**Background**
Glaziers, façade fitters and flooring crews buy sealant in 600 ml foil sausages because they leave little waste. They need a hand-operated caulking gun that takes these packs, and also the 310 ml rigid cartridges that some products still come in. Cold, stiff sealant makes light guns bend or slip.

**Goals**
- A squeeze of 300 N at the trigger's end gives at least 2,400 N on the pack. Nothing breaks or stays bent at that squeeze with a blocked nozzle.
- A full squeeze delivers at least 12 ml.
- Pressure holds between squeezes, but the bead stops soon after the hand opens.
- A thumb frees the empty gun's feed for reloading with less than 20 N.
- The front opens by hand in no more than five turns. Changing between pack types needs no tools.
- The pack tube turns all the way round against the handle and stays where it is put, so that a slant-cut nozzle can be aimed.
- It lasts for 1,000 sausages.

**Constraints**
- Sausages are up to 49 mm across and 360 mm long. Their flanged nozzles need a 36 mm front opening.
- Cartridges are up to 50 mm across and accept a pusher of 40 to 44 mm.
- Empty mass is at most 1.3 kg. Stored length is at most 620 mm.
- It is used outdoors from 5 to 40 °C, in dust and rain, with oily or sealant-covered hands.
- Volume is 50,000 a year, with a factory cost target of €15.
- The maker runs presses, welding, CNC milling and turning, injection moulding, die casting, heat treatment, grinding and powder coating. Its moulds have slides but no unscrewing cores. Regular suppliers provide tube, bar, extrusions, forgings, rubber parts, springs, fasteners, anodising and plating.

---

**What the pack and the hand demand**

1. **Pressure.** A 49 mm sausage needs a bore of about 51 mm, which is 2,043 mm² of piston. At 2,400 N the pack sees 2,400 / 2,043 = 1.2 MPa. Foil cannot carry that alone, so the pack sits in a closed tube, not an open cradle.

2. **Lever ratio.** I choose about 12:1. At 7:1, 300 N gives only 2,100 N. At 18:1 the same hand travel feeds 6.4 mm; an estimated 2.6 mm goes in taking up the drive, which leaves 3.8 mm, or 8 ml. Both miss the brief.

3. **Trigger geometry.** I take the squeeze 141.6 mm from the trigger's pivot, just short of its end; the drive pin is 12.5 mm from the pivot. The pin starts 25° behind upright and swings 45°, so its effective arm runs from 11.3 to 12.5 mm. The ratio stays between 11.3 and 12.5, and 300 N puts up to 3,750 N on the drive pin. That is the strength case.

**Feeding a smooth rod**

4. **Friction, not teeth.** A toothed rod and pawl would hold well, but needs teeth cut along half a metre of bar and feeds only in whole teeth. A plain ground rod gripped by tilting plates feeds any distance. The cost target decides for the plain rod.

5. **Rod.** It is 8 mm 42CrMo4, 515 mm long. At the end of a cartridge, 388 mm is unsupported. With both ends pinned it buckles at π² × 205,000 × 201 / 388² = 2.7 kN. Its guides hold the rear end, which about doubles this. A 7 mm rod would buckle at 3.2 kN even so held, below the strength case.

6. **Drive plates.** The pin pushes their tails 16 to 17 mm below the rod's axis. Each 8.12 mm hole has a 2.5 mm land and bites at 2.6°, with its edges 2.86 mm apart. It locks from a friction of 2.86 / (2 × 16) = 0.09, just under the 0.10 I allow for an oily rod. Two plates share the load. At 300 N on the trigger each sees 1,875 × 17.2 / 22.6 mm³ = 1,430 MPa beside its hole, against about 1,600 MPa for hardened 42CrMo4. One plate alone would see twice that. The even split is assumed: a plate that takes over 56% would bend. The split is to be measured before release, and the plates thickened if it is worse. A nylon spacer with parallel faces tilts both together.

7. **Return.** A spring of 1.1 mm wire squares the plates and opens the trigger. It presses with 21 N at rest and 40 N at full stroke, where the wire sees 8 × 40 × 10.7 / (π × 1.1³) = 820 MPa before curvature. The 9.6 mm stroke ends when the front plate's tail meets the frame.

**Holding pressure, then letting it go**

8. **Release plate.** A third plate, behind the rear wall, stands cocked at 5° against a lug 18 mm above the rod's axis. Forward motion drags it toward square; backward motion makes it bite.

9. **Drip stop.** About 1 mm of play between the cocked plate and a sleeve lets the plate ride forward with the rod and back again when the hand opens. This relieves the pack, at the price of some stroke.

10. **Thumb force.** With the plate square its spring presses with 17 N at 35 mm from the lug. The thumb acts at about 49 mm, so it needs 17 × 35 / 49 = 12 N.

**A tube that opens fast and turns**

11. **Barrel.** It is 6063-T6 tube, 55 × 2 mm and 400 mm long. At 390 mm it would leave 359 mm ahead of the piston's nose, 1 mm short of the longest sausage even before its nozzle's flange. A steel tube of the same mass would have a 0.7 mm wall, less than the 0.9 mm depth of the front thread. The aluminium keeps about 1.05 mm under the thread relief, where 3,750 N gives 22 MPa. A 1.5 mm wall would keep only 0.55 mm.

12. **Front cap.** It must back off 16.5 mm. A 1.5 mm pitch takes 11 turns; a 4 mm lead takes 4.1. The cap is PA6-GF30. Our moulds have no unscrewing cores, so its thread is cut after moulding, into a rounded relief.

13. **Swivel.** The barrel screws into a die-cast cup that turns on a shouldered hollow screw. The shoulder seats on the frame and leaves 0.7 mm for a wave washer, whose drag keeps the angle. A fluted collar, keyed to the cup, gives grip.

**Two packs, one rod**

14. **Pusher and piston.** A 42 mm steel disc on the rod suits the cartridges. For sausages, an acetal piston with a springy lip snaps over its rim.

15. **Pulling it off.** With the cap off, the rod runs 11 mm further, until a 4 mm stop pin meets the release plate. The piston's rim then stands outside the barrel. The pin also takes the thrust when a cartridge is empty: 3,750 / (2 × 12.6) = 149 MPa in shear.

**How each family is made**

- Frame, trigger and cup: A380 die castings, for ribs, lugs and channels in one shot. They need draft, and machined bores and threads. The frame has a hanging slot in its heel.
- Cap, collar, hook, spacer and sleeve: moulded PA6-GF30. The grip cover is moulded TPE.
- Drive and release plates: stamped, holes finished to size, hardened. They must be harder than the rod, so that their edges last and the rod takes the marks. Both are of one steel, so the two hardnesses are still to be set.
- Rod: turned, cross-drilled, induction hardened and ground. Barrel: sawn, threaded and anodised.
- Trigger pins: two identical headed 16MnCr5 pins, hardened with ends that can still be riveted.
- Pusher: stamped C45, hardened. Swivel screw: headed and turned. Piston: moulded acetal. Springs: coiled from spring wire.
- Bought: spring pins, grooved stop pin, wave washer and M4 countersunk screw.

**Order of assembly**

1. Slide the cover on the grip and pin it.
2. Put plates and spacer in the frame's window on a dummy rod, countersinks to the rear. Fit the trigger and rivet both pins.
3. Insert the drive spring through the nose; add collar, cup, wave washer and swivel screw, the screw with thread locker.
4. Fit release spring, sleeve and release plate.
5. Feed the rod from the front. Press in the stop pin, then fit and pin the hook.
6. Screw on the pusher and the barrel, with thread locker. Snap on the piston and fit the cap.

**Check against the brief**

- 2,400 N from 300 N: about 3,400 N at the least favourable lever position, before friction; to be tested.
- Nothing stays bent at 300 N: **missed locally**. I expect a small set at the lower front corner of the frame's window and at the trigger's pin holes. The release plate would also take a set if it had to hold more than about 1,800 N; the drip stop should keep the load below that, which is to be tested, as is the cap's flange in damp nylon; whichever fails must be made thicker. Before release the frame must get a deeper section below its window and the trigger thicker walls round its pin holes, both sized by a stress calculation at 300 N; that adds mass and may crowd the trigger's swing.
- 12 ml a squeeze: an estimated 7 mm, or 14 ml from a sausage; to be tested. A cartridge must be about 46.7 mm wide inside to give 12 ml, which is to be measured; a narrower one needs a longer stroke.
- Holding pressure and stopping the bead: to be tested.
- Thumb force: met, about 12 N on an empty gun.
- Opening: met, 4.1 turns.
- Pack change without tools: not yet shown; the piston's pull-off force, estimated at 85 to 100 N, is to be tested with oily hands. If it is too high, the claws need a gentler slope.
- Turning: met, without a stop. Keeping the angle: to be tested.
- 1,000 sausages, about 42,000 squeezes: to be tested, above all the rod's bite marks and the drive spring.
- Sausages: met for width and nozzle, with a 51 mm bore and a 36 mm opening. Met for length: there is 369 mm to the piston's nose, so a 360 mm pack leaves 369 - 360 = 9 mm for the nozzle's flange. The flange's thickness is to be measured, and the fit then tested. Cartridges: met, with a 42 mm pusher that stops 3 mm from the cap's flange.
- Mass: met, about 1.14 kg by a piece-by-piece estimate, as drawn. The stronger frame and trigger must keep within the 0.16 kg left.
- Stored length: met, about 565 mm with the rod forward.
- Weather and dirt: to be tested. The rod must be kept free of grease, since the lock has little margin over an oily rod. Oily hands will still touch it, so if it slips, the plates need a shorter land.
- €15: not costed; to be worked out for 50,000 a year before release. The plain rod, the paired plates and the paired pins serve it.

The barrel's wall is thicker than its thrust needs; I accept that mass for the threads.

The model does not yet include the changes required before release: it still has the shallower frame section and the thinner trigger walls.

design.py (build123d, millimetres) builds the pieces and their assembly, and ends with product, the parts list, where each made piece names the folder of its shop programs. Its other words: bodies: what moves as one, the first standing still; joins: how the copies of a body hold; joints: a tree, each at 0 in the pose drawn; after: joints that move first; holds_by: the pair that keeps a setting, or hand, or load; stops: copies that meet at the end of a range; followers: pushed along until they touch; springs: their two ends; order: each copy with the way it comes from, and how far; show: about six seconds of the product at work; stands: false if it is held, hung or bolted down; comes_out: pulls right out; yearly: how many are made in a year; spec: the ratings, loads, sizes and flows of such a product; lead: screwed in along its way.

FILE: design.py
"""Sausage sealant gun, 600 ml, with a friction drive of about 12:1."""
from math import asin, cos, degrees, radians, sin, tan

from build123d import *

# x runs back along the rod from the frame's nose, y toward the top of the gun. Round and flat pieces are built along their own z.
# Outlines are corners (x, y, radius); lofts are rows (y, front, rear, half width, depth of the front round, of the rear round).

# Barrel and cap
BARREL_D, BARREL_L = 55, 400  # a 360 mm sausage and its nozzle's flange fit ahead of the piston's nose
BARREL_CHAMFER, BORE_CHAMFER = 0.8, 0.3  # lead the threads and the piston's lip in
BORE = 51  # takes a 600 ml sausage or a 310 ml cartridge
BARREL_PITCH, BARREL_THREAD_L = 1.5, 18  # M55 x 1.5 at the rear; it runs out inside the cup
CAP_LEAD, CAP_THREAD_L, CAP_THREAD_DEPTH = 4, 14.5, 0.9  # a coarse trapezoidal thread at the front: the cap is off in four turns
CAP_THREAD_ROOT, CAP_FLANK, CAP_PLAY = 1.8, 15, 0.2  # width of the barrel's groove at its root, flank angle, play
RELIEF_D, RELIEF_W = BARREL_D + 0.6, 3
CAP_D, CAP_L, CAP_CHAMFER = 70, 24, 0.8
FLUTE_PAIRS, FLUTE_PAIR_ANGLE, FLUTE_L, FLUTE_CORNER, FLUTE_BEVEL = 4, 35, 21, 3.5, 35  # on cap and collar, the flutes stand in pairs
CAP_FLUTE_W, CAP_FLUTE_DEPTH, CAP_TURN = 17, 2.4, -7
CAP_FLANGE, NOZZLE_HOLE, CAP_PILOT = 4.5, 36, 3  # takes a flanged sausage nozzle; the plain mouth squares the cap before its thread catches
CAP_RELIEF_W, CAP_ROOT_R = 4.5, 1.2  # the moulds have no unscrewing core, so the thread is cut, into a rounded relief
CAP_SLOT_R, CAP_SLOT_W, CAP_SLOT_ANGLES, CAP_SLOT_DEPTH = 31.5, 2.2, (2, 25), 19  # the narrow and the broad lands are cored from the back
CAP_CORE_R = BARREL_D / 2 - CAP_THREAD_DEPTH + CAP_PLAY / 2
THREAD_END = CAP_THREAD_L + RELIEF_W / 2  # the middle of the barrel's groove, where it ends
CAP_GROOVE_W = CAP_LEAD - CAP_THREAD_ROOT - CAP_PLAY
CAP_THREAD_START = CAP_FLANGE + THREAD_END - 3.5 * CAP_LEAD - 0.8 * CAP_PLAY  # half a lead off the barrel's groove, drawn up against its flank

# Swivel
COLLAR_D, COLLAR_L, COLLAR_CHAMFER = 70, 25, 1
COLLAR_FLUTE_W, COLLAR_FLUTE_DEPTH, COLLAR_TURN = 16.5, 1.2, 22
CUP_D, CUP_MOUTH_D, CUP_MOUTH_L = 63, 58, 2
COLLAR_FLOOR, CUP_FLOOR, SWIVEL_HOLE, COLLAR_PLAY = 2, 5, 17, 0.25
KEYS, KEY_W, KEY_R, KEY_H = 4, 4, 28.5, 3  # lugs that key the collar to the cup
SCREW_AF, SCREW_HEAD, SCREW_SHANK_D = 27, 4, 16.8
SCREW_D, SCREW_PITCH, SCREW_L = 14, 1.5, 15  # M14 x 1.5
SCREW_CHAMFER, SCREW_RELIEF = 0.8, (11.8, 2)
WASHER_D, WASHER_T, WASHER_WAVES = 30, 0.5, 3  # a thin preload washer; its drag keeps the barrel's angle
WASHER_FREE, WASHER_GAP = 1.1, 0.7  # its height free and fitted: it presses with about 170 N
CUP_L = COLLAR_L - COLLAR_FLOOR
BARREL_X = -COLLAR_FLOOR - CUP_FLOOR - BARREL_L
CAP_X = BARREL_X - CAP_FLANGE
SCREW_SHANK_L = COLLAR_FLOOR + CUP_FLOOR + WASHER_GAP

# Drive: the upper pin pushes the plates' tails, so that they cock on the dry rod and take it along
ROD_D, GUIDE_D, STROKE = 8, 8.2, 9.6  # cocking the plates and play take 1.4 of the stroke
PIVOT, PIN_SPACING, PIN_LEAN = (47, -28.5), 12.5, 25
PIN_HEAD_D, PIN_HEAD_H, PIN_HEAD_R = 8, 1.5, 1.2
PIN_HOLE, PIN_D = 6, 5.9
PLATE_T, PLATE_W, PLATE_TOP, SPACER_L = 3.5, 20, 15, 6.5
PLATE_HOLE, PLATE_NECK, PLATE_TAIL, PLATE_TAIL_W = 8.12, -2.5, -19, 15
BITE_L = 2.5  # drive and release plates are countersunk from behind, down to this land: they lock from a friction of 0.09
SLEEVE_D, SLEEVE_BORE, SLEEVE_L = 13.5, 9, 6.5
SPACER_W, SPACER_FLOOR = 14, 2
SPACER_CORES = [(8.5, 5.5, 1, 0, 9.5), *[(2.5, 8.5, 1, x, -11) for x in (-2.8, 2.8)]]  # width, length, radius, x, y
PLATE_SINK_D = PLATE_HOLE + 2 * (PLATE_T - BITE_L)
DRIVE_PIN = (PIVOT[0] + PIN_SPACING * sin(radians(PIN_LEAN)), PIVOT[1] + PIN_SPACING * cos(radians(PIN_LEAN)))
REST_X = DRIVE_PIN[0] - PIN_D / 2  # the rear plate's back
OPEN_X = DRIVE_PIN[0] + PIN_D / 2  # the drive pin rests here on the frame
FRONT_PLATE_X = REST_X - 2 * PLATE_T - SPACER_L
STOP_X = FRONT_PLATE_X - STROKE  # the front plate's tail lands here, in line with the drive pin
SQUEEZE = PIN_LEAN + degrees(asin(STROKE / PIN_SPACING - sin(radians(PIN_LEAN))))
DRIVE_SPRING = dict(wire=1.1, outer=11.8, active_coils=6, free_length=31, fitted_length=FRONT_PLATE_X - SCREW_L)

# Frame
TOP_Y, WALL_X, HEEL_Y, GRIP_LEAN = 21.5, 72, -159, 20
RIM, RIM_HALF, RIM_END_Y = 4, 8, -26
HEAD_HALF, BLADE_HALF, HEEL_HALF, TAPER_Y, WEB_HALF = 7.5, 5.5, 4.2, -45, 2
NOSE_D, NOSE_L, NOSE_TAP_L = 22, STOP_X - 0.5, SCREW_L + 2.5
FLANGE_D, FLANGE_T, FLANGE_CONE = 42, 3, 5
GUIDE_BOSS_D, PIVOT_BOSS_D, PIVOT_BOSS_HALF = 14, 14, 8.3  # the pivot's boss is under the trigger
DRAFT, POCKET_DRAFT, POCKET_R = 2, 5, 0.6
WINDOW_X, WINDOW_TOP, WINDOW_BOTTOM, STOP_Y = 24, 15.5, -21.5, -12.5
GRIP_PIN = (55.5, -58)
GRIP_PIN_D, GRIP_PIN_WALL, GRIP_PIN_L = 4, 0.8, 16  # ISO 8752, drawn as its hole closes it
BLADE = [(50, -56), (90.5, HEEL_Y, 7), (105, HEEL_Y, 3), (WALL_X, -55)]  # under the cover
FRAME = [(1, TOP_Y), (1, -19), (46, -46, 8), *BLADE, (WALL_X, TOP_Y, 5)]
HEAD = [(0, TOP_Y + 1), (0, RIM_END_Y), (WALL_X + 1, RIM_END_Y), (WALL_X + 1, TOP_Y + 1)]  # thicker here, to carry the thrust round the window
WINDOW = [(WINDOW_X, WINDOW_TOP, 2.3), (WINDOW_X, STOP_Y, 1), (STOP_X, STOP_Y, 1), (STOP_X, WINDOW_BOTTOM, 2.5), (OPEN_X, WINDOW_BOTTOM, 4), (OPEN_X, WINDOW_TOP, 5)]
HANG_SLOT = [(84, -133.5, 3), (92, -155.5, 3), (98.5, -153, 3), (90.5, -131, 3)]
POCKET_X, POCKET_TOP = (6, WINDOW_X - 4, 60, WALL_X - 4.5), TOP_Y - 4.5
POCKETS = [
    [(POCKET_X[0], POCKET_TOP, 1.5), (POCKET_X[0], 7, 1.5), (POCKET_X[1], 7, 1.5), (POCKET_X[1], POCKET_TOP, 1.5)],
    [(POCKET_X[2], POCKET_TOP, 1.5), (POCKET_X[2], 5, 1.5), (POCKET_X[3], 5, 1.5), (POCKET_X[3], POCKET_TOP, 1.5)],
    [(POCKET_X[0], -7, 1.5), (POCKET_X[0], -18, 1.5), (47.5, -42.5, 8), (51.5, -53, 1.5), (60.5, -53, 3), (60.5, -62, 3), (57, -64, 1.5),
     (81.5, -126, 2), (90.5, -126, 2), (POCKET_X[3], -55, 20), (POCKET_X[3], -5, 1.5), (POCKET_X[2], -5, 1.5),
     (POCKET_X[2], RIM_END_Y, 6), (POCKET_X[1], RIM_END_Y, 6), (POCKET_X[1], -7, 1.5)]]

# Release: its spring cocks the plate on the rod, and the thumb squares it against the sleeve
RELEASE_T, RELEASE_W, RELEASE_TOP = 3.5, 19, 21
LUG_X, LUG_Y, LUG_FOOT, LUG_HEAD = 82, 18, 12, 5.5  # the plate rocks at LUG_Y
LUG_RELIEF = 15  # below that the lug falls away, clear even of a worn plate
LUG_NECK_HALF, LUG_HEAD_HALF, FORK_W, FORK_Y = 4.5, 7.8, 9.8, 11
RELEASE_HOLE, RELEASE_TILT = 8.25, 5  # at this tilt the hole bites the rod
THUMB_Y, THUMB_L, THUMB_ANGLE, THUMB_R, THUMB_CORNER = -23, 13, 22, 7, 7
POST_Y, POST_D, POST_L, PEG_D, PEG_H = -17, 5, 4.5, 4.5, 1.2  # seats of the release spring
TILT, RELEASE_SPRING_D = radians(RELEASE_TILT), 7
RELEASE_SINK_D = RELEASE_HOLE + 2 * (RELEASE_T - BITE_L)
RELEASE_X = LUG_X + (LUG_Y * sin(TILT) - RELEASE_T + BITE_L / 2) / cos(TILT)  # the middle of its hole's land
RELEASE_SEAT_X = RELEASE_X - BITE_L / 2 / cos(TILT) - (POST_Y + RELEASE_SPRING_D / 2) * tan(TILT)
RELEASE_SPRING = dict(wire=0.7, outer=RELEASE_SPRING_D, active_coils=4, free_length=13.5, fitted_length=RELEASE_SEAT_X - WALL_X)

# Trigger, about its pivot
TRIGGER_HALF, TRIGGER_TIP_HALF, TRIGGER_TAPER_Y, TRIGGER_TIP_Y = 13, 8.5, -35, -119
TRIGGER = [(2, 25.5, 7), (-20, -10, 22), (-52, -15), (-92, -100), (-80.5, TRIGGER_TIP_Y, 3), (-73, TRIGGER_TIP_Y, 6),
           (-54, -103, 45), (-34, -54, 120), (8.5, -3, 40), (18, 18, 7)]
TRIGGER_FRONT = [  # y, front, depth of the round
    (30, -50, 9), (12, -48, 9), (-4, -45.5, 9), (-14, -42, 9), (-22, -37.5, 11), (-30, -35.5, 14), (-39, -39, 15), (-50, -46.5, 15),
    (-62, -54, 15), (-73, -59.5, 14), (-83, -63, 11), (-92, -66.5, 6), (-104, -73.5, 5), (-116, -81, 5), (-126, -87.5, 5)]
TRIGGER_CHANNEL = [  # y, floor, depth of the round, half width
    (30, -32, 4, 8), (12, -32, 4, 8), (-4, -32, 4, 8.1), (-16, -32, 5, 8.2), (-28, -31, 8, 8.5), (-39, -34.5, 10, 8.5), (-50, -42, 10, 8.2),
    (-62, -49.5, 10, 7.4), (-73, -55, 9, 6.8), (-92, -62, 5, 5.8), (-104, -68.5, 4, 5.3), (-114, -69, 4, 5), (-126, -62, 4, 4.8)]

# Grip cover
COVER_TOP, COVER_END, COVER_CORE_Y = RIM_END_Y - 0.5, -162, -10
COVER = [(63, COVER_TOP, 2), (59, -45, 2), (36, -48), (60, -129), (90, -131, 3), (100.5, COVER_END, 2),
         (120.5, COVER_END + 20 * tan(radians(GRIP_LEAN))), (100, -42.5), (81, -41, 2), (76.5, COVER_TOP)]
COVER_BODY = [(-40, 41, 74, 8, 6, 4), (-70, 53, 77.5, 8, 6, 4), (-100, 64.7, 87.5, 7.8, 6, 4), (-136, 78.8, 99.5, 7.3, 6, 4)]
COVER_BACK = [
    (-22, 65, 75, 10.5, 2, 4), (-30, 65, 77.5, 10.5, 2, 4), (-37, 64.5, 83, 10.5, 2, 7), (-44, 64.5, 91, 10.5, 2, 12), (-50, 64.5, 88.5, 10.5, 2, 12),
    (-56, 64.5, 80.5, 10.5, 2, 9), (-64, 65.5, 78, 10.5, 2, 7), (-74, 68.5, 81.5, 10.8, 2, 8), (-88, 73.5, 88, 11, 2, 9), (-102, 78.5, 94, 11, 2, 10),
    (-114, 84, 98.5, 10.5, 2, 9), (-126, 89.5, 102.5, 9.5, 2, 8), (-140, 94.5, 106.5, 8.6, 2, 6), (-154, 99.5, 110.5, 8.2, 2, 5), (-167, 104, 114, 8, 2, 5)]
HORN_CORE, HORN_CORE_HALF = [(68, COVER_CORE_Y), (68, -52), (76, -52, 2), (85.5, -45, 2), (74, COVER_CORE_Y)], 4  # hollows the thumb rest from above

# Hook, about the mouth of its sleeve
HOOK_X, HOOK_D, HOOK_L = 94, 15, 50
HOOK_RIM_D, HOOK_RIM_L, HOOK_HALF = 17, 3, 5.5
HOOK_SEAT, HOOK_WEB, HOOK_CORE_D = 32, 3, 9  # the rod's end butts on a web
HOOK_PIN_X, HOOK_PIN_D, HOOK_PIN_WALL, HOOK_PIN_L = 24, 3, 0.6, 14  # ISO 8752, through hook and rod, drawn as its hole closes it
STOP_PIN_D, STOP_PIN_L = 4, 14  # ISO 8742, drawn as the rod's hole closes its grooves; with the cap off, it lands on the release plate and takes the thrust
STOP_PIN_X, STOP_PIN_PLAY = 1, 0.5  # it lies free in a notch of the hook's mouth, and stands 1 ahead of it
HOOK = [(7, -3), (7, -6.5), (29, -7.5, 14), (30, -44, 20), (10, -47.5, 3), (10, -55, 3), (38, -47.5, 35), (55, -26, 1.5), (46, -24.5, 2), (48.5, -3)]
HOOK_POCKETS = [[(23, -8.5, 0.8), (31.5, -12.5, 9), (32.5, -22, 1), (43.5, -22, 1), (45.5, -8.5, 1)],
                [(32.5, -24.5, 1), (32.3, -45.5, 20), (13.5, -49.5, 1), (13.5, -51.8, 1), (37, -45.5, 30), (50, -28, 1)]]

# Rod's ends, pusher and piston. With the cap off, the rod goes on until the piston stands clear of the barrel and can be pulled off
TAIL_CHAMFER = 1.2  # finds the plates' holes as the rod is fed in
TIP_D, TIP_PITCH, TIP_SCREW_L, TIP_HEAD_D, TIP_KEY = 4, 0.7, 12, 9, 2.5  # ISO 10642 M4 x 12
TIP_TAP_L, TIP_HOLE_L, TIP_CHAMFER = 10, 13, 0.3
PUSHER_D, PUSHER_T, PUSHER_HOLE = 42, 4, 4.5  # without the piston, its flush face drives a 310 ml cartridge right up to the cap
PISTON_NOSE = [(5.5, 0), (7.5, 4.5)]  # radius, z
PISTON_WALL, LAND_R, LAND_Z = 3, (17, 20), 8
PISTON_D, LIP_Z, LIP_T = BORE + 0.3, 8.5, 0.8  # the lip's fingers spring against the bore, and the pack presses them harder
GROOVE_R, GROOVE_Z, FLOOR_Z = (20.6, 24.2), 15.5, 18  # a deep groove makes the fingers long and soft
LIP_SLOTS, LIP_SLOT_W = 12, 0.8  # let the fingers flex and air pass
PISTON_RIBS, RIB_T, RIB_Z, HUB_R, RING_R = 8, 1.8, 22, (5.8, 8.2), (16.5, 18.6)  # hub, ribs and ring bear on the pusher
CLAWS, CLAW_W, CLAW_T, CLAW_BARB, CLAW_PLAY = 4, 7, 1.4, 0.8, 0.2  # snap over the pusher's rim
CLAW_SLOPE = 30  # the barb's back, off square: a hand pulls the piston off with about 85 N, and the lip drags with about 7
PISTON_BACK = (BORE / 2 - 0.6, FLOOR_Z - 0.5)  # only the lip touches the bore
CLAW_R, CLAW_TOP = PUSHER_D / 2 + CLAW_PLAY, RIB_Z + PUSHER_T + 3.5
CLAW_BACK = [(CLAW_R + CLAW_T, FLOOR_Z), (CLAW_R + CLAW_T - 0.3, CLAW_TOP)]
PISTON_X = BARREL_X - LAND_Z
PUSHER_X = PISTON_X + RIB_Z
ROD_X = PUSHER_X + PUSHER_T
ROD_L = HOOK_X + HOOK_SEAT - ROD_X
TRAVEL = -SCREW_SHANK_L - SCREW_HEAD - ROD_X

AXIS_Z = CAP_D / 2
UP = (Align.CENTER, Align.CENTER, Align.MIN)


def both_sides(corners):
    return corners + [(-x, y, radius) for x, y, radius in reversed(corners)]


DRIVE_PLATE = both_sides([(PLATE_TAIL_W / 2, PLATE_TAIL, 1.5), (PLATE_TAIL_W / 2, PLATE_NECK - 2.5, 2), (PLATE_W / 2, PLATE_NECK, 2), (PLATE_W / 2, PLATE_TOP, 2)])
RELEASE_PLATE = both_sides([(RELEASE_W / 2, THUMB_Y, 0), (RELEASE_W / 2, RELEASE_TOP, 1.5), (FORK_W / 2, RELEASE_TOP, 1.5), (FORK_W / 2, FORK_Y, 1.25)])


def outline(corners):
    """A face through corners (x, y) or (x, y, radius)."""
    with BuildSketch() as sketch:
        Polygon(*[corner[:2] for corner in corners], align=None)
        for x, y, *radius in corners:
            if any(radius):
                fillet(sketch.vertices().sort_by_distance((x, y, 0))[0], *radius)
    return sketch.face()


def turned(profile, axis=Axis.Z):
    """A round body through corners (r, z) about z, or (x, r) about x."""
    with BuildPart() as body:
        revolve((Plane.XZ if axis == Axis.Z else Plane.XY) * outline(profile), axis)
    return body.part


def drafted(corners, height, angle):
    """An outline, extruded up from z = 0; it narrows by a positive angle."""
    with BuildPart() as body:
        extrude(outline(corners), height, dir=(0, 0, 1))
        draft(body.faces().filter_by(Plane.XY, reverse=True), Plane.XY, angle)
    return body.part


def oblong(length, width, radius, x=0, y=0):
    return [(x + u * length / 2, y + v * width / 2, radius) for u, v in ((1, 1), (-1, 1), (-1, -1), (1, -1))]


def slab(corners, half, edge=0, taper=None):
    """An outline, drafted both ways from the parting. taper: (y where it starts to thin, y of the end, half width there)."""
    with BuildPart() as body:
        add(drafted(corners, half, DRAFT))
        if taper:
            start, end, end_half = taper
            split(bisect_by=Plane((0, start, half), z_dir=(0, end_half - half, start - end)), keep=Keep.BOTTOM)
        if edge:
            flats = body.faces().filter_by(lambda face: face.normal_at().Z > 0.9)
            rim = [e for e in flats.edges() if sum(e in face.edges() for face in flats) == 1]
            fillet(rim, edge)
        mirror(about=Plane.XY)
    return body.part


def pockets(outlines, depth=8):
    """What the die sinks into both sides, down to the web."""
    with BuildPart() as cores:
        for corners in outlines:
            add(Pos(0, 0, WEB_HALF) * drafted(corners, depth, -POCKET_DRAFT))
        fillet(cores.edges().group_by(Axis.Z)[0], POCKET_R)
        mirror(about=Plane.XY)
    return cores.part


def window(corners, depth=9):
    """What both halves of the die cut right through."""
    with BuildPart() as core:
        add(drafted(corners, depth, -2 * DRAFT))
        mirror(about=Plane.XY)
    return core.part


def lofted(rows, flare=0):
    """A smooth body through rows; its sides open toward the rear by flare degrees."""
    sections = []
    for y, front, rear, half, nose, tail in rows:
        wide = half + (rear - tail - front - nose) * tan(radians(flare))
        with BuildLine() as section:
            Bezier((front, 0), (front + 0.03 * half, 0.6 * half), (front + 0.4 * nose, half), (front + nose, half))
            Line((front + nose, half), (rear - tail, wide))
            Bezier((rear - tail, wide), (rear - 0.4 * tail, wide), (rear - 0.03 * wide, 0.6 * wide), (rear, 0))
            mirror(about=Plane.XZ)
        sections.append(Plane.XZ.offset(-y) * section.wire())
    return Solid.make_loft(sections)


def flutes(radius, depth, width, turn):
    """Grip flutes with bevelled sides; they are open at z = 0 and follow the ring's draft of 1 degree."""
    with BuildPart() as cutter:
        with BuildSketch(Plane.YZ.offset(radius)):
            Polygon((-width / 2, -5), (width / 2, -5), (width / 2 - 0.5, FLUTE_L), (0.5 - width / 2, FLUTE_L), align=None)
            fillet(vertices().group_by(Axis.Y)[-1], FLUTE_CORNER)
        extrude(amount=depth + 1.5, dir=(-1, 0, 0))
        draft(cutter.faces().filter_by(Axis.X, reverse=True), Plane.YZ.offset(radius), -FLUTE_BEVEL)
        Cone(radius - depth - FLUTE_L * tan(radians(1)), radius - depth, FLUTE_L, align=UP, mode=Mode.SUBTRACT)
        split(bisect_by=Plane.XY)
    return [Rot(0, 0, turn + 360 / FLUTE_PAIRS * k + side * FLUTE_PAIR_ANGLE / 2) * cutter.part for k in range(FLUTE_PAIRS) for side in (-1, 1)]


def grooves(root, width, out, end, turns):
    """The turns of a trapezoidal thread, up to z = end: width wide at radius root, and open outward (1) or inward (-1)."""
    top, wide = root + 2 * out * CAP_THREAD_DEPTH, width + 4 * CAP_THREAD_DEPTH * tan(radians(CAP_FLANK))
    with BuildPart() as turn:
        with BuildSketch(Plane.XZ):
            Polygon((root, -width / 2), (top, -wide / 2), (top, wide / 2), (root, width / 2), align=None)
        sweep(path=Helix(CAP_LEAD, CAP_LEAD, root, mode=Mode.PRIVATE), is_frenet=True)
    return [Pos(0, 0, end - (k + 1) * CAP_LEAD) * turn.part for k in range(turns)]


def make_barrel():
    root = BARREL_D / 2 - CAP_THREAD_DEPTH
    with BuildPart() as barrel:
        Cylinder(BARREL_D / 2, BARREL_L, align=UP)
        chamfer(barrel.edges().filter_by(GeomType.CIRCLE), BARREL_CHAMFER)
        Hole(BORE / 2)
        chamfer(barrel.edges().filter_by(GeomType.CIRCLE).group_by(SortBy.RADIUS)[0], BORE_CHAMFER)
        for turn in grooves(root, CAP_THREAD_ROOT, 1, THREAD_END, 5):
            add(turn, mode=Mode.SUBTRACT)
        with Locations((0, 0, CAP_THREAD_L)):
            add(make_tube(CAP_D, 2 * root - 0.1, RELIEF_W), mode=Mode.SUBTRACT)
    return barrel.part

def make_cap_slots():
    with BuildPart() as slots:
        with BuildSketch(Plane.XY.offset(CAP_L)):
            for k, angle in enumerate(CAP_SLOT_ANGLES):
                with PolarLocations(0, FLUTE_PAIRS, CAP_TURN + k * 180 / FLUTE_PAIRS):
                    SlotArc(Edge.make_circle(CAP_SLOT_R, start_angle=-angle / 2, end_angle=angle / 2), CAP_SLOT_W)
        extrude(amount=CAP_SLOT_DEPTH, dir=(0, 0, -1), taper=0.6)
    return slots.part

def make_cap_moulding():
    """The cap without its thread."""
    r, mouth, pilot = CAP_D / 2, BARREL_D / 2 + CAP_PLAY + 0.1, CAP_L - CAP_PILOT
    with BuildPart() as cap:
        Cone(r - CAP_L * tan(radians(1)), r, CAP_L, align=UP)
        fillet(cap.edges().sort_by(Axis.Z)[0], 1.2)
        chamfer(cap.edges().sort_by(Axis.Z)[-1], CAP_CHAMFER)
        add(flutes(r, CAP_FLUTE_DEPTH, CAP_FLUTE_W, CAP_TURN), mode=Mode.SUBTRACT)
        add(turned([(0, 0), (NOZZLE_HOLE / 2, 0), (NOZZLE_HOLE / 2 + 0.2, CAP_FLANGE), (CAP_CORE_R - 0.05, CAP_FLANGE), (CAP_CORE_R + 0.1, pilot - 1),
                    (mouth, pilot), (mouth + 0.05, CAP_L - 0.5), (mouth + 0.5, CAP_L), (0, CAP_L)]), mode=Mode.SUBTRACT)
        add(make_cap_slots(), mode=Mode.SUBTRACT)
    return cap.part


def make_cap():
    bore, relief = RELIEF_D / 2 - 0.05, CAP_FLANGE + CAP_RELIEF_W
    with BuildPart() as cap:
        add(make_cap_moulding())
        add(turned([(0, CAP_FLANGE), (bore, CAP_FLANGE, CAP_ROOT_R), (bore, relief), (0, relief)]), mode=Mode.SUBTRACT)
        for turn in grooves(BARREL_D / 2 + CAP_PLAY, CAP_GROOVE_W, -1, CAP_THREAD_START + 4 * CAP_LEAD, 4):
            add(turn, mode=Mode.SUBTRACT)
    return cap.part


def make_cup():
    r = CUP_D / 2
    relief = CUP_FLOOR + RELIEF_W
    with BuildPart() as cup:
        add(turned([(SWIVEL_HOLE / 2, 0), (r - CUP_L * tan(radians(1)), 0, 1.2), (r, CUP_L), (CUP_MOUTH_D / 2, CUP_L), (BARREL_D / 2, CUP_L - CUP_MOUTH_L),
                    (BARREL_D / 2, relief), (RELIEF_D / 2, relief), (RELIEF_D / 2, CUP_FLOOR), (SWIVEL_HOLE / 2, CUP_FLOOR)]))
        with BuildSketch():
            with PolarLocations(KEY_R + 3 - COLLAR_PLAY, KEYS):
                Rectangle(6, KEY_W + 2 * COLLAR_PLAY)
        extrude(amount=KEY_H + COLLAR_PLAY, taper=3, mode=Mode.SUBTRACT)
    return cup.part


def make_collar():
    r, bore, lean = COLLAR_D / 2, CUP_D / 2 + COLLAR_PLAY, tan(radians(1))
    with BuildPart() as collar:
        Cone(r - COLLAR_L * lean, r, COLLAR_L, align=UP)
        fillet(collar.edges().sort_by(Axis.Z)[0], 2)
        chamfer(collar.edges().sort_by(Axis.Z)[-1], COLLAR_CHAMFER)
        add(flutes(r, COLLAR_FLUTE_DEPTH, COLLAR_FLUTE_W, COLLAR_TURN), mode=Mode.SUBTRACT)
        add(turned([(0, 0), (SWIVEL_HOLE / 2 + 0.1, 0), (SWIVEL_HOLE / 2 + 0.2, COLLAR_FLOOR), (bore - CUP_L * lean, COLLAR_FLOOR, 1),
                    (bore, COLLAR_L), (0, COLLAR_L)]), mode=Mode.SUBTRACT)
        with BuildSketch(Plane.XY.offset(COLLAR_FLOOR)):
            with PolarLocations(KEY_R + 2, KEYS):
                Rectangle(4, KEY_W)
        extrude(amount=KEY_H, taper=3)
    return collar.part


def make_swivel_screw():
    relief_r, relief_l = SCREW_RELIEF[0] / 2, SCREW_RELIEF[1]
    with BuildPart() as screw:
        with BuildSketch(Plane.XY.offset(-SCREW_SHANK_L)):
            RegularPolygon(SCREW_AF / 2, 6, major_radius=False)
        extrude(amount=-SCREW_HEAD)
        add(turned([(0, -SCREW_SHANK_L), (SCREW_SHANK_D / 2, -SCREW_SHANK_L), (SCREW_SHANK_D / 2, 0), (relief_r, 0), (relief_r, relief_l),
                    (SCREW_D / 2, relief_l), (SCREW_D / 2, SCREW_L - SCREW_CHAMFER), (SCREW_D / 2 - SCREW_CHAMFER, SCREW_L), (0, SCREW_L)]))
        Hole(GUIDE_D / 2)
    return screw.part


def make_wave_washer():
    rise, angles = (WASHER_GAP - WASHER_T) / 2, [radians(a) for a in range(0, 360, 10)]
    rims = [Edge.make_spline([(r * cos(a), r * sin(a), rise * (1 - cos(WASHER_WAVES * a))) for a in angles], periodic=True) for r in (SWIVEL_HOLE / 2, WASHER_D / 2)]
    return Solid.extrude(Face.make_surface_from_curves(*rims), (0, 0, WASHER_T))


def make_frame_casting():
    """The frame without its holes."""
    lean = tan(radians(2 * DRAFT))
    nose, core, boss, guide = NOSE_D / 2, (SCREW_D - SCREW_PITCH) / 2, GUIDE_BOSS_D / 2, GUIDE_D / 2
    with BuildPart() as frame:
        add(slab(FRAME, BLADE_HALF, taper=(TAPER_Y, HEEL_Y, HEEL_HALF)))
        add(slab(FRAME, HEAD_HALF) & slab(HEAD, RIM_HALF))
        add(window(WINDOW), mode=Mode.SUBTRACT)
        add(window(HANG_SLOT), mode=Mode.SUBTRACT)
        add(pockets(POCKETS), mode=Mode.SUBTRACT)
        add(slab([(1, TOP_Y), (1, TOP_Y - RIM), (WALL_X - RIM, TOP_Y - RIM, 2), (WALL_X - RIM, RIM_END_Y), (WALL_X, RIM_END_Y), (WALL_X, TOP_Y, 5)], RIM_HALF))
        # nose, rod guide and spring post
        add(turned([(0, 0), (0, FLANGE_D / 2), (FLANGE_T, FLANGE_D / 2), (FLANGE_CONE, nose), (NOSE_L - (nose - core) * lean, nose), (NOSE_L + core * lean, 0)], Axis.X))
        add(turned([(REST_X - guide * lean, 0), (REST_X + (boss - guide) * lean, boss), (WALL_X - 1, boss), (WALL_X - 1, 0)], Axis.X))
        with Locations((WALL_X - 1, POST_Y)):
            add(turned([(0, 0), (0, POST_D / 2), (POST_L, POST_D / 2), (POST_L + 1, 0)], Axis.X))
        # T-lug for the release plate
        add(slab([(WALL_X - 6, TOP_Y), (WALL_X - 6, TOP_Y - RIM), (WALL_X - 1, LUG_FOOT), (LUG_X + 2, LUG_FOOT), (LUG_X + 2, TOP_Y)], LUG_NECK_HALF))
        add(slab([(LUG_X, TOP_Y), (LUG_X, LUG_Y), (LUG_X + (LUG_Y - LUG_FOOT) * tan(radians(LUG_RELIEF)), LUG_FOOT),
                  (LUG_X + LUG_HEAD, LUG_FOOT, 1.5), (LUG_X + LUG_HEAD, TOP_Y, 5)], LUG_HEAD_HALF))
        with BuildSketch():
            with Locations(PIVOT):
                Circle(PIVOT_BOSS_D / 2)
        extrude(amount=PIVOT_BOSS_HALF, taper=DRAFT, both=True)
    return frame.part


def make_frame():
    with BuildPart() as frame:
        add(make_frame_casting())
        with Locations(Plane.YZ):
            Cylinder(SCREW_D / 2, NOSE_TAP_L, align=UP, mode=Mode.SUBTRACT)
            Cylinder((SCREW_D - SCREW_PITCH) / 2, NOSE_L + 1, align=UP, mode=Mode.SUBTRACT)
            Hole(GUIDE_D / 2)
        with Locations(PIVOT):
            Hole(PIN_HOLE / 2)
        with Locations(GRIP_PIN):
            Hole(GRIP_PIN_D / 2)
    return frame.part


def make_cover_room():
    """The grip's blade, run on upward: the cover slides over it from the heel."""
    (x0, y0), (x1, y1, _) = BLADE[:2]
    top = COVER_CORE_Y + 1
    corners = [(x0 + (x1 - x0) * (COVER_CORE_Y - y0) / (y1 - y0), COVER_CORE_Y), *BLADE[1:], (WALL_X, COVER_CORE_Y)]
    top_half = BLADE_HALF + (BLADE_HALF - HEEL_HALF) * (top - TAPER_Y) / (TAPER_Y - HEEL_Y)
    with BuildPart() as room:
        add(slab(corners, top_half, taper=(top, HEEL_Y, HEEL_HALF)))
        add(slab(HORN_CORE, HORN_CORE_HALF + 1, taper=(top, y0, HORN_CORE_HALF)))
    return room.part


def make_cover():
    with BuildPart() as cover:
        add(lofted(COVER_BODY))
        add(lofted(COVER_BACK))
        add(slab(COVER, 14), mode=Mode.INTERSECT)
        add(make_cover_room(), mode=Mode.SUBTRACT)
        with Locations(GRIP_PIN):
            Hole(GRIP_PIN_D / 2)
    return cover.part


def make_trigger_channel():
    return lofted([(y, floor, 40, half, nose, 2) for y, floor, nose, half in TRIGGER_CHANNEL], flare=1.5)


def make_trigger_casting():
    with BuildPart() as trigger:
        add(slab(TRIGGER, TRIGGER_HALF, edge=1.2, taper=(TRIGGER_TAPER_Y, TRIGGER_TIP_Y, TRIGGER_TIP_HALF)))
        add(lofted([(y, front, 30, TRIGGER_HALF + 0.6 + min(y + 35, 0) / 23, nose, 2) for y, front, nose in TRIGGER_FRONT]), mode=Mode.INTERSECT)
        add(make_trigger_channel(), mode=Mode.SUBTRACT)
    return trigger.part


def make_trigger():
    with BuildPart() as trigger:
        add(make_trigger_casting())
        with Locations((0, 0), Vector(DRIVE_PIN) - Vector(PIVOT)):
            Hole(PIN_HOLE / 2)
    return trigger.part


def make_trigger_pin():
    with BuildPart() as pin:
        with Locations((0, 0, TRIGGER_HALF)):
            Cylinder(PIN_HEAD_D / 2, PIN_HEAD_H, align=UP)
        fillet(pin.edges().sort_by(Axis.Z)[-1], PIN_HEAD_R)
        Cylinder(PIN_D / 2, TRIGGER_HALF, align=UP)
        mirror(about=Plane.XY)
    return pin.part


def make_drive_plate():
    with BuildPart() as plate:
        extrude(outline(DRIVE_PLATE), PLATE_T)
        with Locations((0, 0, PLATE_T)):
            CounterSinkHole(PLATE_HOLE / 2, PLATE_SINK_D / 2, counter_sink_angle=90)
    return plate.part


def make_spacer():
    """Loose on the rod; its parallel faces tilt the front plate with the rear one, so that both bite."""
    with BuildPart() as spacer:
        add(drafted(oblong(SPACER_W, PLATE_TOP - PLATE_TAIL, 1.5, y=(PLATE_TOP + PLATE_TAIL) / 2), SPACER_L, 1))
        Cone(SLEEVE_BORE / 2 + 0.15, SLEEVE_BORE / 2, SPACER_L, align=UP, mode=Mode.SUBTRACT)
        for core in SPACER_CORES:
            add(drafted(oblong(*core), SPACER_L - SPACER_FLOOR, 1), mode=Mode.SUBTRACT)
    return spacer.part


def make_sleeve():
    """The release plate rides forward with the rod as far as this sleeve, and back after the stroke: the drip stop."""
    with BuildPart() as sleeve:
        Cone(SLEEVE_D / 2, SLEEVE_D / 2 - 0.15, SLEEVE_L, align=UP)
        Cone(SLEEVE_BORE / 2 + 0.15, SLEEVE_BORE / 2, SLEEVE_L, align=UP, mode=Mode.SUBTRACT)
    return sleeve.part


def make_release_plate():
    with BuildPart() as plate:
        extrude(outline(RELEASE_PLATE), RELEASE_T)
        with Locations((0, 0, RELEASE_T)):
            CounterSinkHole(RELEASE_HOLE / 2, RELEASE_SINK_D / 2, counter_sink_angle=90)
        with Locations((0, POST_Y, -PEG_H)):
            Cylinder(PEG_D / 2, PEG_H, align=UP)
        with Locations((0, POST_Y, RELEASE_T - PEG_H)):
            Cylinder(PEG_D / 2, PEG_H, align=UP, mode=Mode.SUBTRACT)
        revolve(plate.faces().sort_by(Axis.Y)[0], Axis((0, THUMB_Y, RELEASE_T + THUMB_R), (-1, 0, 0)), THUMB_ANGLE)
        along = Vector(0, -1, 0).rotate(Axis.X, -THUMB_ANGLE)
        extrude(plate.faces().filter_by(Plane(origin=(0, 0, 0), z_dir=along))[0], THUMB_L)
        tip = plate.faces().filter_by(Plane(origin=(0, 0, 0), z_dir=along))[0]
        fillet(tip.edges().sort_by(SortBy.LENGTH)[:2], THUMB_CORNER)
    return plate.part


def make_rod():
    r, core = ROD_D / 2, (TIP_D - TIP_PITCH) / 2
    with BuildPart() as rod:
        add(turned([(0, TIP_HOLE_L + 1), (core, TIP_HOLE_L), (core, TIP_TAP_L), (TIP_D / 2, TIP_TAP_L), (TIP_D / 2, 0), (r - TIP_CHAMFER, 0), (r, TIP_CHAMFER),
                    (r, ROD_L - TAIL_CHAMFER), (r - TAIL_CHAMFER, ROD_L), (0, ROD_L)]))
        with Locations(Plane.YZ.shift_origin((0, 0, ROD_L - HOOK_SEAT + HOOK_PIN_X))):
            Hole(HOOK_PIN_D / 2)
        with Locations(Plane.YZ.shift_origin((0, 0, ROD_L - HOOK_SEAT + STOP_PIN_X))):
            Hole(STOP_PIN_D / 2)
    return rod.part


def make_hook_cores():
    """The socket for the rod, and the hollow behind its web."""
    web, r = HOOK_SEAT + HOOK_WEB, HOOK_CORE_D / 2
    return (turned([(0, 0), (0, GUIDE_D / 2 + 0.3), (HOOK_SEAT, GUIDE_D / 2, 0.8), (HOOK_SEAT, 0)], Axis.X),
            turned([(web, 0), (web, r - 0.3, 1), (HOOK_L, r), (HOOK_L, 0)], Axis.X))


def make_hook():
    r, rim = HOOK_D / 2, HOOK_RIM_D / 2
    with BuildPart() as hook:
        add(slab(HOOK, HOOK_HALF, edge=1.2))
        add(pockets(HOOK_POCKETS), mode=Mode.SUBTRACT)
        add(turned([(0, 0), (0, r - 0.8), (0.8, r), (HOOK_L - HOOK_RIM_L - 1, r), (HOOK_L - HOOK_RIM_L, rim), (HOOK_L - 1, rim), (HOOK_L, rim - 1), (HOOK_L, 0)], Axis.X))
        add(make_hook_cores(), mode=Mode.SUBTRACT)
        with Locations((HOOK_PIN_X, 0)):
            Hole(HOOK_PIN_D / 2)
        with BuildSketch():
            SlotCenterToCenter(2 * STOP_PIN_X, STOP_PIN_D + 2 * STOP_PIN_PLAY)
        extrude(amount=r, both=True, mode=Mode.SUBTRACT)
    return hook.part


def make_stop_pin():
    with BuildPart() as pin:
        Cylinder(STOP_PIN_D / 2, STOP_PIN_L)
        chamfer(pin.edges().filter_by(GeomType.CIRCLE), 0.4)
    return pin.part

def make_pusher():
    with BuildPart() as pusher:
        Cylinder(PUSHER_D / 2, PUSHER_T, align=UP)
        with Locations((0, 0, PUSHER_T)):
            CounterSinkHole(PUSHER_HOLE / 2, TIP_HEAD_D / 2, counter_sink_angle=90)
    return pusher.part


def make_pusher_screw():
    with BuildPart() as screw:
        add(turned([(0, 0), (TIP_HEAD_D / 2, 0), (TIP_D / 2, (TIP_D - TIP_HEAD_D) / 2), (TIP_D / 2, -TIP_SCREW_L), (0, -TIP_SCREW_L)]))
        with BuildSketch():
            RegularPolygon(TIP_KEY / 2, 6, major_radius=False)
        extrude(amount=-1.5, mode=Mode.SUBTRACT)
    return screw.part

def make_piston():
    """Its claws hold it on the pusher, free to turn, and its slotted lip scrapes the foil off the bore."""
    r, back = PISTON_D / 2, LAND_Z + PISTON_WALL
    barb, hook = PUSHER_D / 2 - CLAW_BARB, RIB_Z + PUSHER_T
    crest = hook + (CLAW_R - barb) * tan(radians(CLAW_SLOPE))
    with BuildPart() as piston:
        add(turned([(0, 0), *PISTON_NOSE, (LAND_R[0], LAND_Z), (LAND_R[1], LAND_Z, 0.6), (GROOVE_R[0], GROOVE_Z, 0.8), (GROOVE_R[1], GROOVE_Z, 0.8),
                    (r - LIP_T, LIP_Z), (r, LIP_Z), PISTON_BACK, CLAW_BACK[0], (RING_R[1] + 0.1, FLOOR_Z, 0.5), (RING_R[1], RIB_Z), (RING_R[0], RIB_Z),
                    (RING_R[0] - 0.2, back, 0.8), (HUB_R[1], PISTON_NOSE[1][1] + PISTON_WALL + 0.5, 0.8), (HUB_R[1] - 0.3, RIB_Z), (HUB_R[0], RIB_Z),
                    (HUB_R[0] - 0.3, LAND_Z, 2), (HUB_R[0] - 2.3, PISTON_WALL, 1), (0, PISTON_WALL)]))
        ribs = turned([(HUB_R[0] + 1, LAND_Z - 2), (RING_R[0] + 1, back - 1), (RING_R[0] + 1, RIB_Z), (HUB_R[0] + 1, RIB_Z)])
        with PolarLocations(0, PISTON_RIBS // 2, angular_range=180):
            add(ribs & drafted(oblong(PISTON_D, RIB_T + 0.2, 0), RIB_Z, 0.6))
        claws = turned([(CLAW_R - 0.1, FLOOR_Z - 1), (CLAW_R + CLAW_T, FLOOR_Z - 1), *CLAW_BACK, (CLAW_R + 0.2, CLAW_TOP), (barb, crest + 0.5), (barb, crest), (CLAW_R, hook)])
        with PolarLocations(0, CLAWS // 2, 180 / CLAWS, angular_range=180):
            add(claws & drafted(oblong(PISTON_D, CLAW_W + 0.8, 0), CLAW_TOP, 1))
        with BuildSketch(Plane.XY.offset(GROOVE_Z - 0.8)):
            with PolarLocations(r - 1, LIP_SLOTS):
                Rectangle(4, LIP_SLOT_W)
        extrude(amount=LAND_Z - GROOVE_Z + 0.8, taper=-1, mode=Mode.SUBTRACT)
    return piston.part


def make_tube(outer, bore, length):
    with BuildPart() as tube:
        Cylinder(outer / 2, length, align=UP)
        Hole(bore / 2)
    return tube.part


def make_spring(spring):
    return make_tube(spring["outer"], spring["outer"] - 2 * spring["wire"], spring["fitted_length"])


def make_drive_spring():
    return make_spring(DRIVE_SPRING)


def make_release_spring():
    return make_spring(RELEASE_SPRING)


def make_spring_pin(diameter, wall, length):
    return make_tube(diameter, diameter - 2 * wall, length)


def way(x, y=0, z=0):
    return [-y, x, z]


def at(x, y=0):
    return way(x, y, AXIS_Z)


def flat(x, y=0):
    return Location(at(x, y), (0, 0, 90))


def rearward(x, y=0):
    return flat(x, y) * Rot(0, 90, 0)


def forward(x):
    return flat(x) * Rot(0, -90, 0)


def made(folder, material, finish, **more):
    return {"folder": folder, "material": material, "finish": finish, **more}


def thread(male, d, pitch, start, end, along=(0, 0, 1)):
    return {"male": male, "d": d, "pitch": pitch, "from": list(Vector(along) * start), "to": list(Vector(along) * end)}


BACK, FRONT, SIDE = way(1), way(-1), way(0, 0, 1)
ROOM = {"rod": 2 * STROKE}  # the piston needs room ahead of it for a stroke


if __name__ == "__main__":
    pin, plate = make_trigger_pin(), make_drive_plate()
    assembly = Compound(children=[
        flat(0) * make_frame(),  # Frame-1
        flat(0) * make_cover(),  # Grip cover-1
        flat(*GRIP_PIN) * Pos(0, 0, -GRIP_PIN_L / 2) * make_spring_pin(GRIP_PIN_D, GRIP_PIN_WALL, GRIP_PIN_L),  # Grip pin-1
        flat(*PIVOT) * make_trigger(),  # Trigger-1
        *[flat(*place) * pin for place in (PIVOT, DRIVE_PIN)],  # Trigger pin
        *[rearward(x) * plate for x in (REST_X - PLATE_T, FRONT_PLATE_X)],  # Drive plate
        forward(REST_X - PLATE_T) * make_spacer(),  # Plate spacer-1
        rearward(SCREW_L) * make_drive_spring(),  # Drive spring-1
        rearward(WALL_X) * make_sleeve(),  # Limit sleeve-1
        flat(RELEASE_X) * Rot(0, 0, RELEASE_TILT) * Location((-BITE_L / 2, 0, 0), (0, 90, 0)) * make_release_plate(),  # Release plate-1
        rearward(WALL_X, POST_Y) * make_release_spring(),  # Release spring-1
        forward(0) * make_collar(),  # Collar-1
        forward(-COLLAR_FLOOR) * make_cup(),  # Rear cup-1
        forward(-COLLAR_FLOOR - CUP_FLOOR) * make_wave_washer(),  # Wave washer-1
        rearward(0) * make_swivel_screw(),  # Swivel screw-1
        rearward(BARREL_X) * make_barrel(),  # Barrel-1
        rearward(CAP_X) * make_cap(),  # Front cap-1
        rearward(ROD_X) * make_rod(),  # Rod-1
        flat(HOOK_X) * make_hook(),  # Hook-1
        flat(HOOK_X + HOOK_PIN_X) * Pos(0, 0, -HOOK_PIN_L / 2) * make_spring_pin(HOOK_PIN_D, HOOK_PIN_WALL, HOOK_PIN_L),  # Hook pin-1
        flat(HOOK_X + STOP_PIN_X) * make_stop_pin(),  # Stop pin-1
        forward(ROD_X) * make_pusher(),  # Pusher-1
        forward(PUSHER_X) * make_pusher_screw(),  # Pusher screw-1
        rearward(PISTON_X) * make_piston(),  # Piston-1
    ])

product = {
    "name": "Sausage sealant gun, 600 ml",
    "yearly": 50000,
    "pieces": {
        "Frame": made("frame", "aluminium A380", "polished aluminium", threads=[thread(False, SCREW_D, SCREW_PITCH, 0, NOSE_TAP_L, (1, 0, 0))]),
        "Grip cover": made("cover", "TPE", "black plastic"),
        "Grip pin": {"bought": "spring pin ISO 8752 4x16", "material": "spring steel", "finish": "zinc steel"},
        "Trigger": made("trigger", "aluminium A380", "black paint"),
        "Trigger pin": made("trigger_pin", "case-hardening steel 16MnCr5", "zinc steel", set=True),
        "Drive plate": made("drive_plate", "alloy steel 42CrMo4", "zinc steel"),
        "Plate spacer": made("spacer", "PA6-GF30", "black plastic"),
        "Drive spring": made("drive_spring", "spring steel", "zinc steel"),
        "Limit sleeve": made("sleeve", "PA6-GF30", "black plastic"),
        "Release plate": made("release_plate", "alloy steel 42CrMo4", "zinc steel"),
        "Release spring": made("release_spring", "spring steel", "zinc steel"),
        "Collar": made("collar", "PA6-GF30", "black plastic"),
        "Rear cup": made("cup", "aluminium A380", "aluminium", threads=[thread(False, BARREL_D, BARREL_PITCH, CUP_FLOOR + RELIEF_W, CUP_L - CUP_MOUTH_L)]),
        "Wave washer": {"bought": f"wave spring washer {SWIVEL_HOLE} x {WASHER_D} x {WASHER_T}, {WASHER_WAVES} waves, free height {WASHER_FREE}",
                        "material": "spring steel", "finish": "blackened steel"},
        "Swivel screw": made("swivel_screw", "bolt steel 23MnB4", "zinc steel", threads=[thread(True, SCREW_D, SCREW_PITCH, SCREW_RELIEF[1], SCREW_L)]),
        "Barrel": made("barrel", "aluminium 6063-T6", "#b81c1c anodised aluminium", threads=[thread(True, BARREL_D, BARREL_PITCH, BARREL_L - BARREL_THREAD_L, BARREL_L)]),
        "Front cap": made("cap", "PA6-GF30", "black plastic"),
        "Rod": made("rod", "alloy steel 42CrMo4", "zinc steel", threads=[thread(False, TIP_D, TIP_PITCH, 0, TIP_TAP_L)]),
        "Hook": made("hook", "PA6-GF30", "black plastic"),
        "Hook pin": {"bought": "spring pin ISO 8752 3x14", "material": "spring steel", "finish": "blackened steel"},
        "Stop pin": {"bought": "grooved pin ISO 8742 4x14, hardened", "material": "alloy steel 42CrMo4", "finish": "blackened steel"},
        "Pusher": made("pusher", "steel C45", "zinc steel"),
        "Pusher screw": {"bought": "ISO10642 M4x12"},
        "Piston": made("piston", "acetal (POM)", "#c8281e plastic"),
    },
    "bodies": {
        "frame": ["Frame-1"],
        "barrel": ["Collar-1", "Rear cup-1", "Barrel-1"],
        "cap": ["Front cap-1"],
        "trigger": ["Trigger-1", "Trigger pin-1", "Trigger pin-2"],
        "rear plate": ["Drive plate-1"],
        "front plate": ["Drive plate-2", "Plate spacer-1"],  # only the drive spring keeps them together
        "release": ["Release plate-1"],
        "rod": ["Rod-1", "Hook-1", "Hook pin-1", "Stop pin-1", "Pusher-1", "Pusher screw-1", "Piston-1"],
    },
    "joins": [  # the swivel screw, the pusher screw and the barrel's rear thread also have thread locker
        ["Grip pin-1", "Frame-1", "press"], ["Hook pin-1", "Rod-1", "press"], ["Stop pin-1", "Rod-1", "press"],
        ["Trigger pin-1", "Trigger-1", "stake"], ["Trigger pin-2", "Trigger-1", "stake"],
        ["Piston-1", "Pusher-1", "snap"],  # free to turn, and pulled off by hand
    ],
    "joints": [
        {"name": "swivel", "type": "hinge", "on": "frame", "moves": "barrel", "at": at(-COLLAR_FLOOR), "axis": BACK, "holds_by": ["Wave washer-1", "Rear cup-1"]},
        {"name": "cap", "type": "screw", "on": "barrel", "moves": "cap", "at": at(BARREL_X), "axis": FRONT, "pitch": CAP_LEAD,
         "range": [0, 360 * (CAP_L - CAP_FLANGE - CAP_PILOT) / CAP_LEAD], "comes_out": True},
        {"name": "trigger", "type": "hinge", "on": "frame", "moves": "trigger", "at": at(*PIVOT), "axis": SIDE, "range": [0, SQUEEZE], "after": ROOM},
        # the plates also cock by 2.6 degrees as they bite
        {"name": "feed", "type": "slide", "on": "frame", "moves": "rear plate", "at": at(REST_X), "axis": FRONT, "range": [0, STROKE], "after": ROOM},
        {"name": "front plate", "type": "slide", "on": "frame", "moves": "front plate", "at": at(FRONT_PLATE_X), "axis": FRONT, "range": [0, STROKE], "after": ROOM},
        # the release plate also rides 1.2 with the rod, between lug and sleeve: the drip stop
        {"name": "release", "type": "hinge", "on": "frame", "moves": "release", "at": at(LUG_X, LUG_Y), "axis": [0, 0, -1], "range": [0, RELEASE_TILT]},
        # the rod is guided by the frame, goes with the plates only while they bite, and needs the release only to go back
        {"name": "rod", "type": "slide", "on": "rear plate", "moves": "rod", "at": at(REST_X), "axis": BACK, "range": [0, TRAVEL],
         "after": {"release": RELEASE_TILT}, "holds_by": ["Release plate-1", "Rod-1"]},
    ],
    "followers": [
        {"joint": "feed", "between": ["Drive plate-1", "Trigger pin-2"], "toward": -1},
        {"joint": "front plate", "between": ["Plate spacer-1", "Drive plate-1"], "toward": -1},
    ],
    "stops": [
        {"joint": "trigger", "at": 0, "between": ["Trigger pin-2", "Frame-1"]},
        {"joint": "front plate", "at": STROKE, "between": ["Drive plate-2", "Frame-1"]},
        {"joint": "release", "at": 0, "between": ["Release plate-1", "Rod-1"]},
        {"joint": "release", "at": RELEASE_TILT, "between": ["Release plate-1", "Limit sleeve-1"]},
        {"joint": "rod", "at": 0, "between": ["Piston-1", "Front cap-1"]},
        {"joint": "rod", "at": TRAVEL, "between": ["Pusher-1", "Swivel screw-1"]},
    ],
    "springs": [
        {"copy": "Drive spring-1", "from": ["frame", at(SCREW_L)], "to": ["front plate", at(FRONT_PLATE_X)]},
        {"copy": "Release spring-1", "from": ["frame", at(WALL_X, POST_Y)], "to": ["release", at(RELEASE_SEAT_X, POST_Y)]},
    ],
    "order": [
        {"put": ["Frame-1"]},
        {"put": ["Grip cover-1"], "from": way(sin(radians(GRIP_LEAN)), -cos(radians(GRIP_LEAN))), "travel": 150},
        {"put": ["Grip pin-1"], "from": SIDE, "travel": 30},
        {"put": ["Drive plate-1"], "from": SIDE, "travel": 40},  # a dummy rod keeps plates, spacer and sleeve in line until the rod pushes it out
        {"put": ["Plate spacer-1"], "from": SIDE, "travel": 40},
        {"put": ["Drive plate-2"], "from": SIDE, "travel": 40},
        {"put": ["Trigger-1"], "from": way(-1, -2), "travel": 70},
        {"put": ["Trigger pin-1", "Trigger pin-2"], "from": SIDE, "travel": 40},
        {"put": ["Drive spring-1"], "from": FRONT, "travel": 50},
        {"put": ["Collar-1"], "from": FRONT, "travel": 30},
        {"put": ["Rear cup-1"], "from": FRONT, "travel": 40},
        {"put": ["Wave washer-1"], "from": FRONT, "travel": 30},
        {"put": ["Swivel screw-1"], "from": FRONT, "travel": 50},
        {"put": ["Release spring-1"], "from": BACK, "travel": 30},
        {"put": ["Limit sleeve-1"], "from": BACK, "travel": 30},
        {"put": ["Release plate-1"], "path": [way(1, -9.5), way(40)]},
        {"put": ["Rod-1"], "from": FRONT, "travel": ROD_L},
        {"put": ["Stop pin-1"], "from": SIDE, "travel": 30},
        {"put": ["Hook-1"], "from": BACK, "travel": 60},
        {"put": ["Hook pin-1"], "from": SIDE, "travel": 30},
        {"put": ["Pusher-1"], "from": FRONT, "travel": 30},
        {"put": ["Pusher screw-1"], "from": FRONT, "travel": 30},
        {"put": ["Barrel-1"], "from": FRONT, "travel": BARREL_L + 20},
        {"put": ["Piston-1"], "from": FRONT, "travel": 40},
        {"put": ["Front cap-1"], "from": FRONT, "travel": 40, "lead": CAP_LEAD, "at": at(BARREL_X)},
    ],
    "show": [
        {"move": {"release": RELEASE_TILT}, "seconds": 0.3},
        {"move": {"rod": 12 * STROKE}, "seconds": 1},
        {"move": {"release": 0}, "seconds": 0.3},
        *[step for left in (11, 10, 9) for step in (
            {"move": {"trigger": SQUEEZE}, "seconds": 0.7},
            {"move": {"trigger": 0, "rod": left * STROKE}, "seconds": 0.5})],
        {"move": {"swivel": 180}, "seconds": 1},
    ],
    "stands": False,
    "spec": {
        "size": [198, 565, 70], "grams": 1140,
        "work": [{"drive": "trigger", "by": "hand", "out": "feed", "travel": STROKE, "newtons": 2400}],
        "loads": [{"joint": "trigger", "newtons": 300}],
    },
}
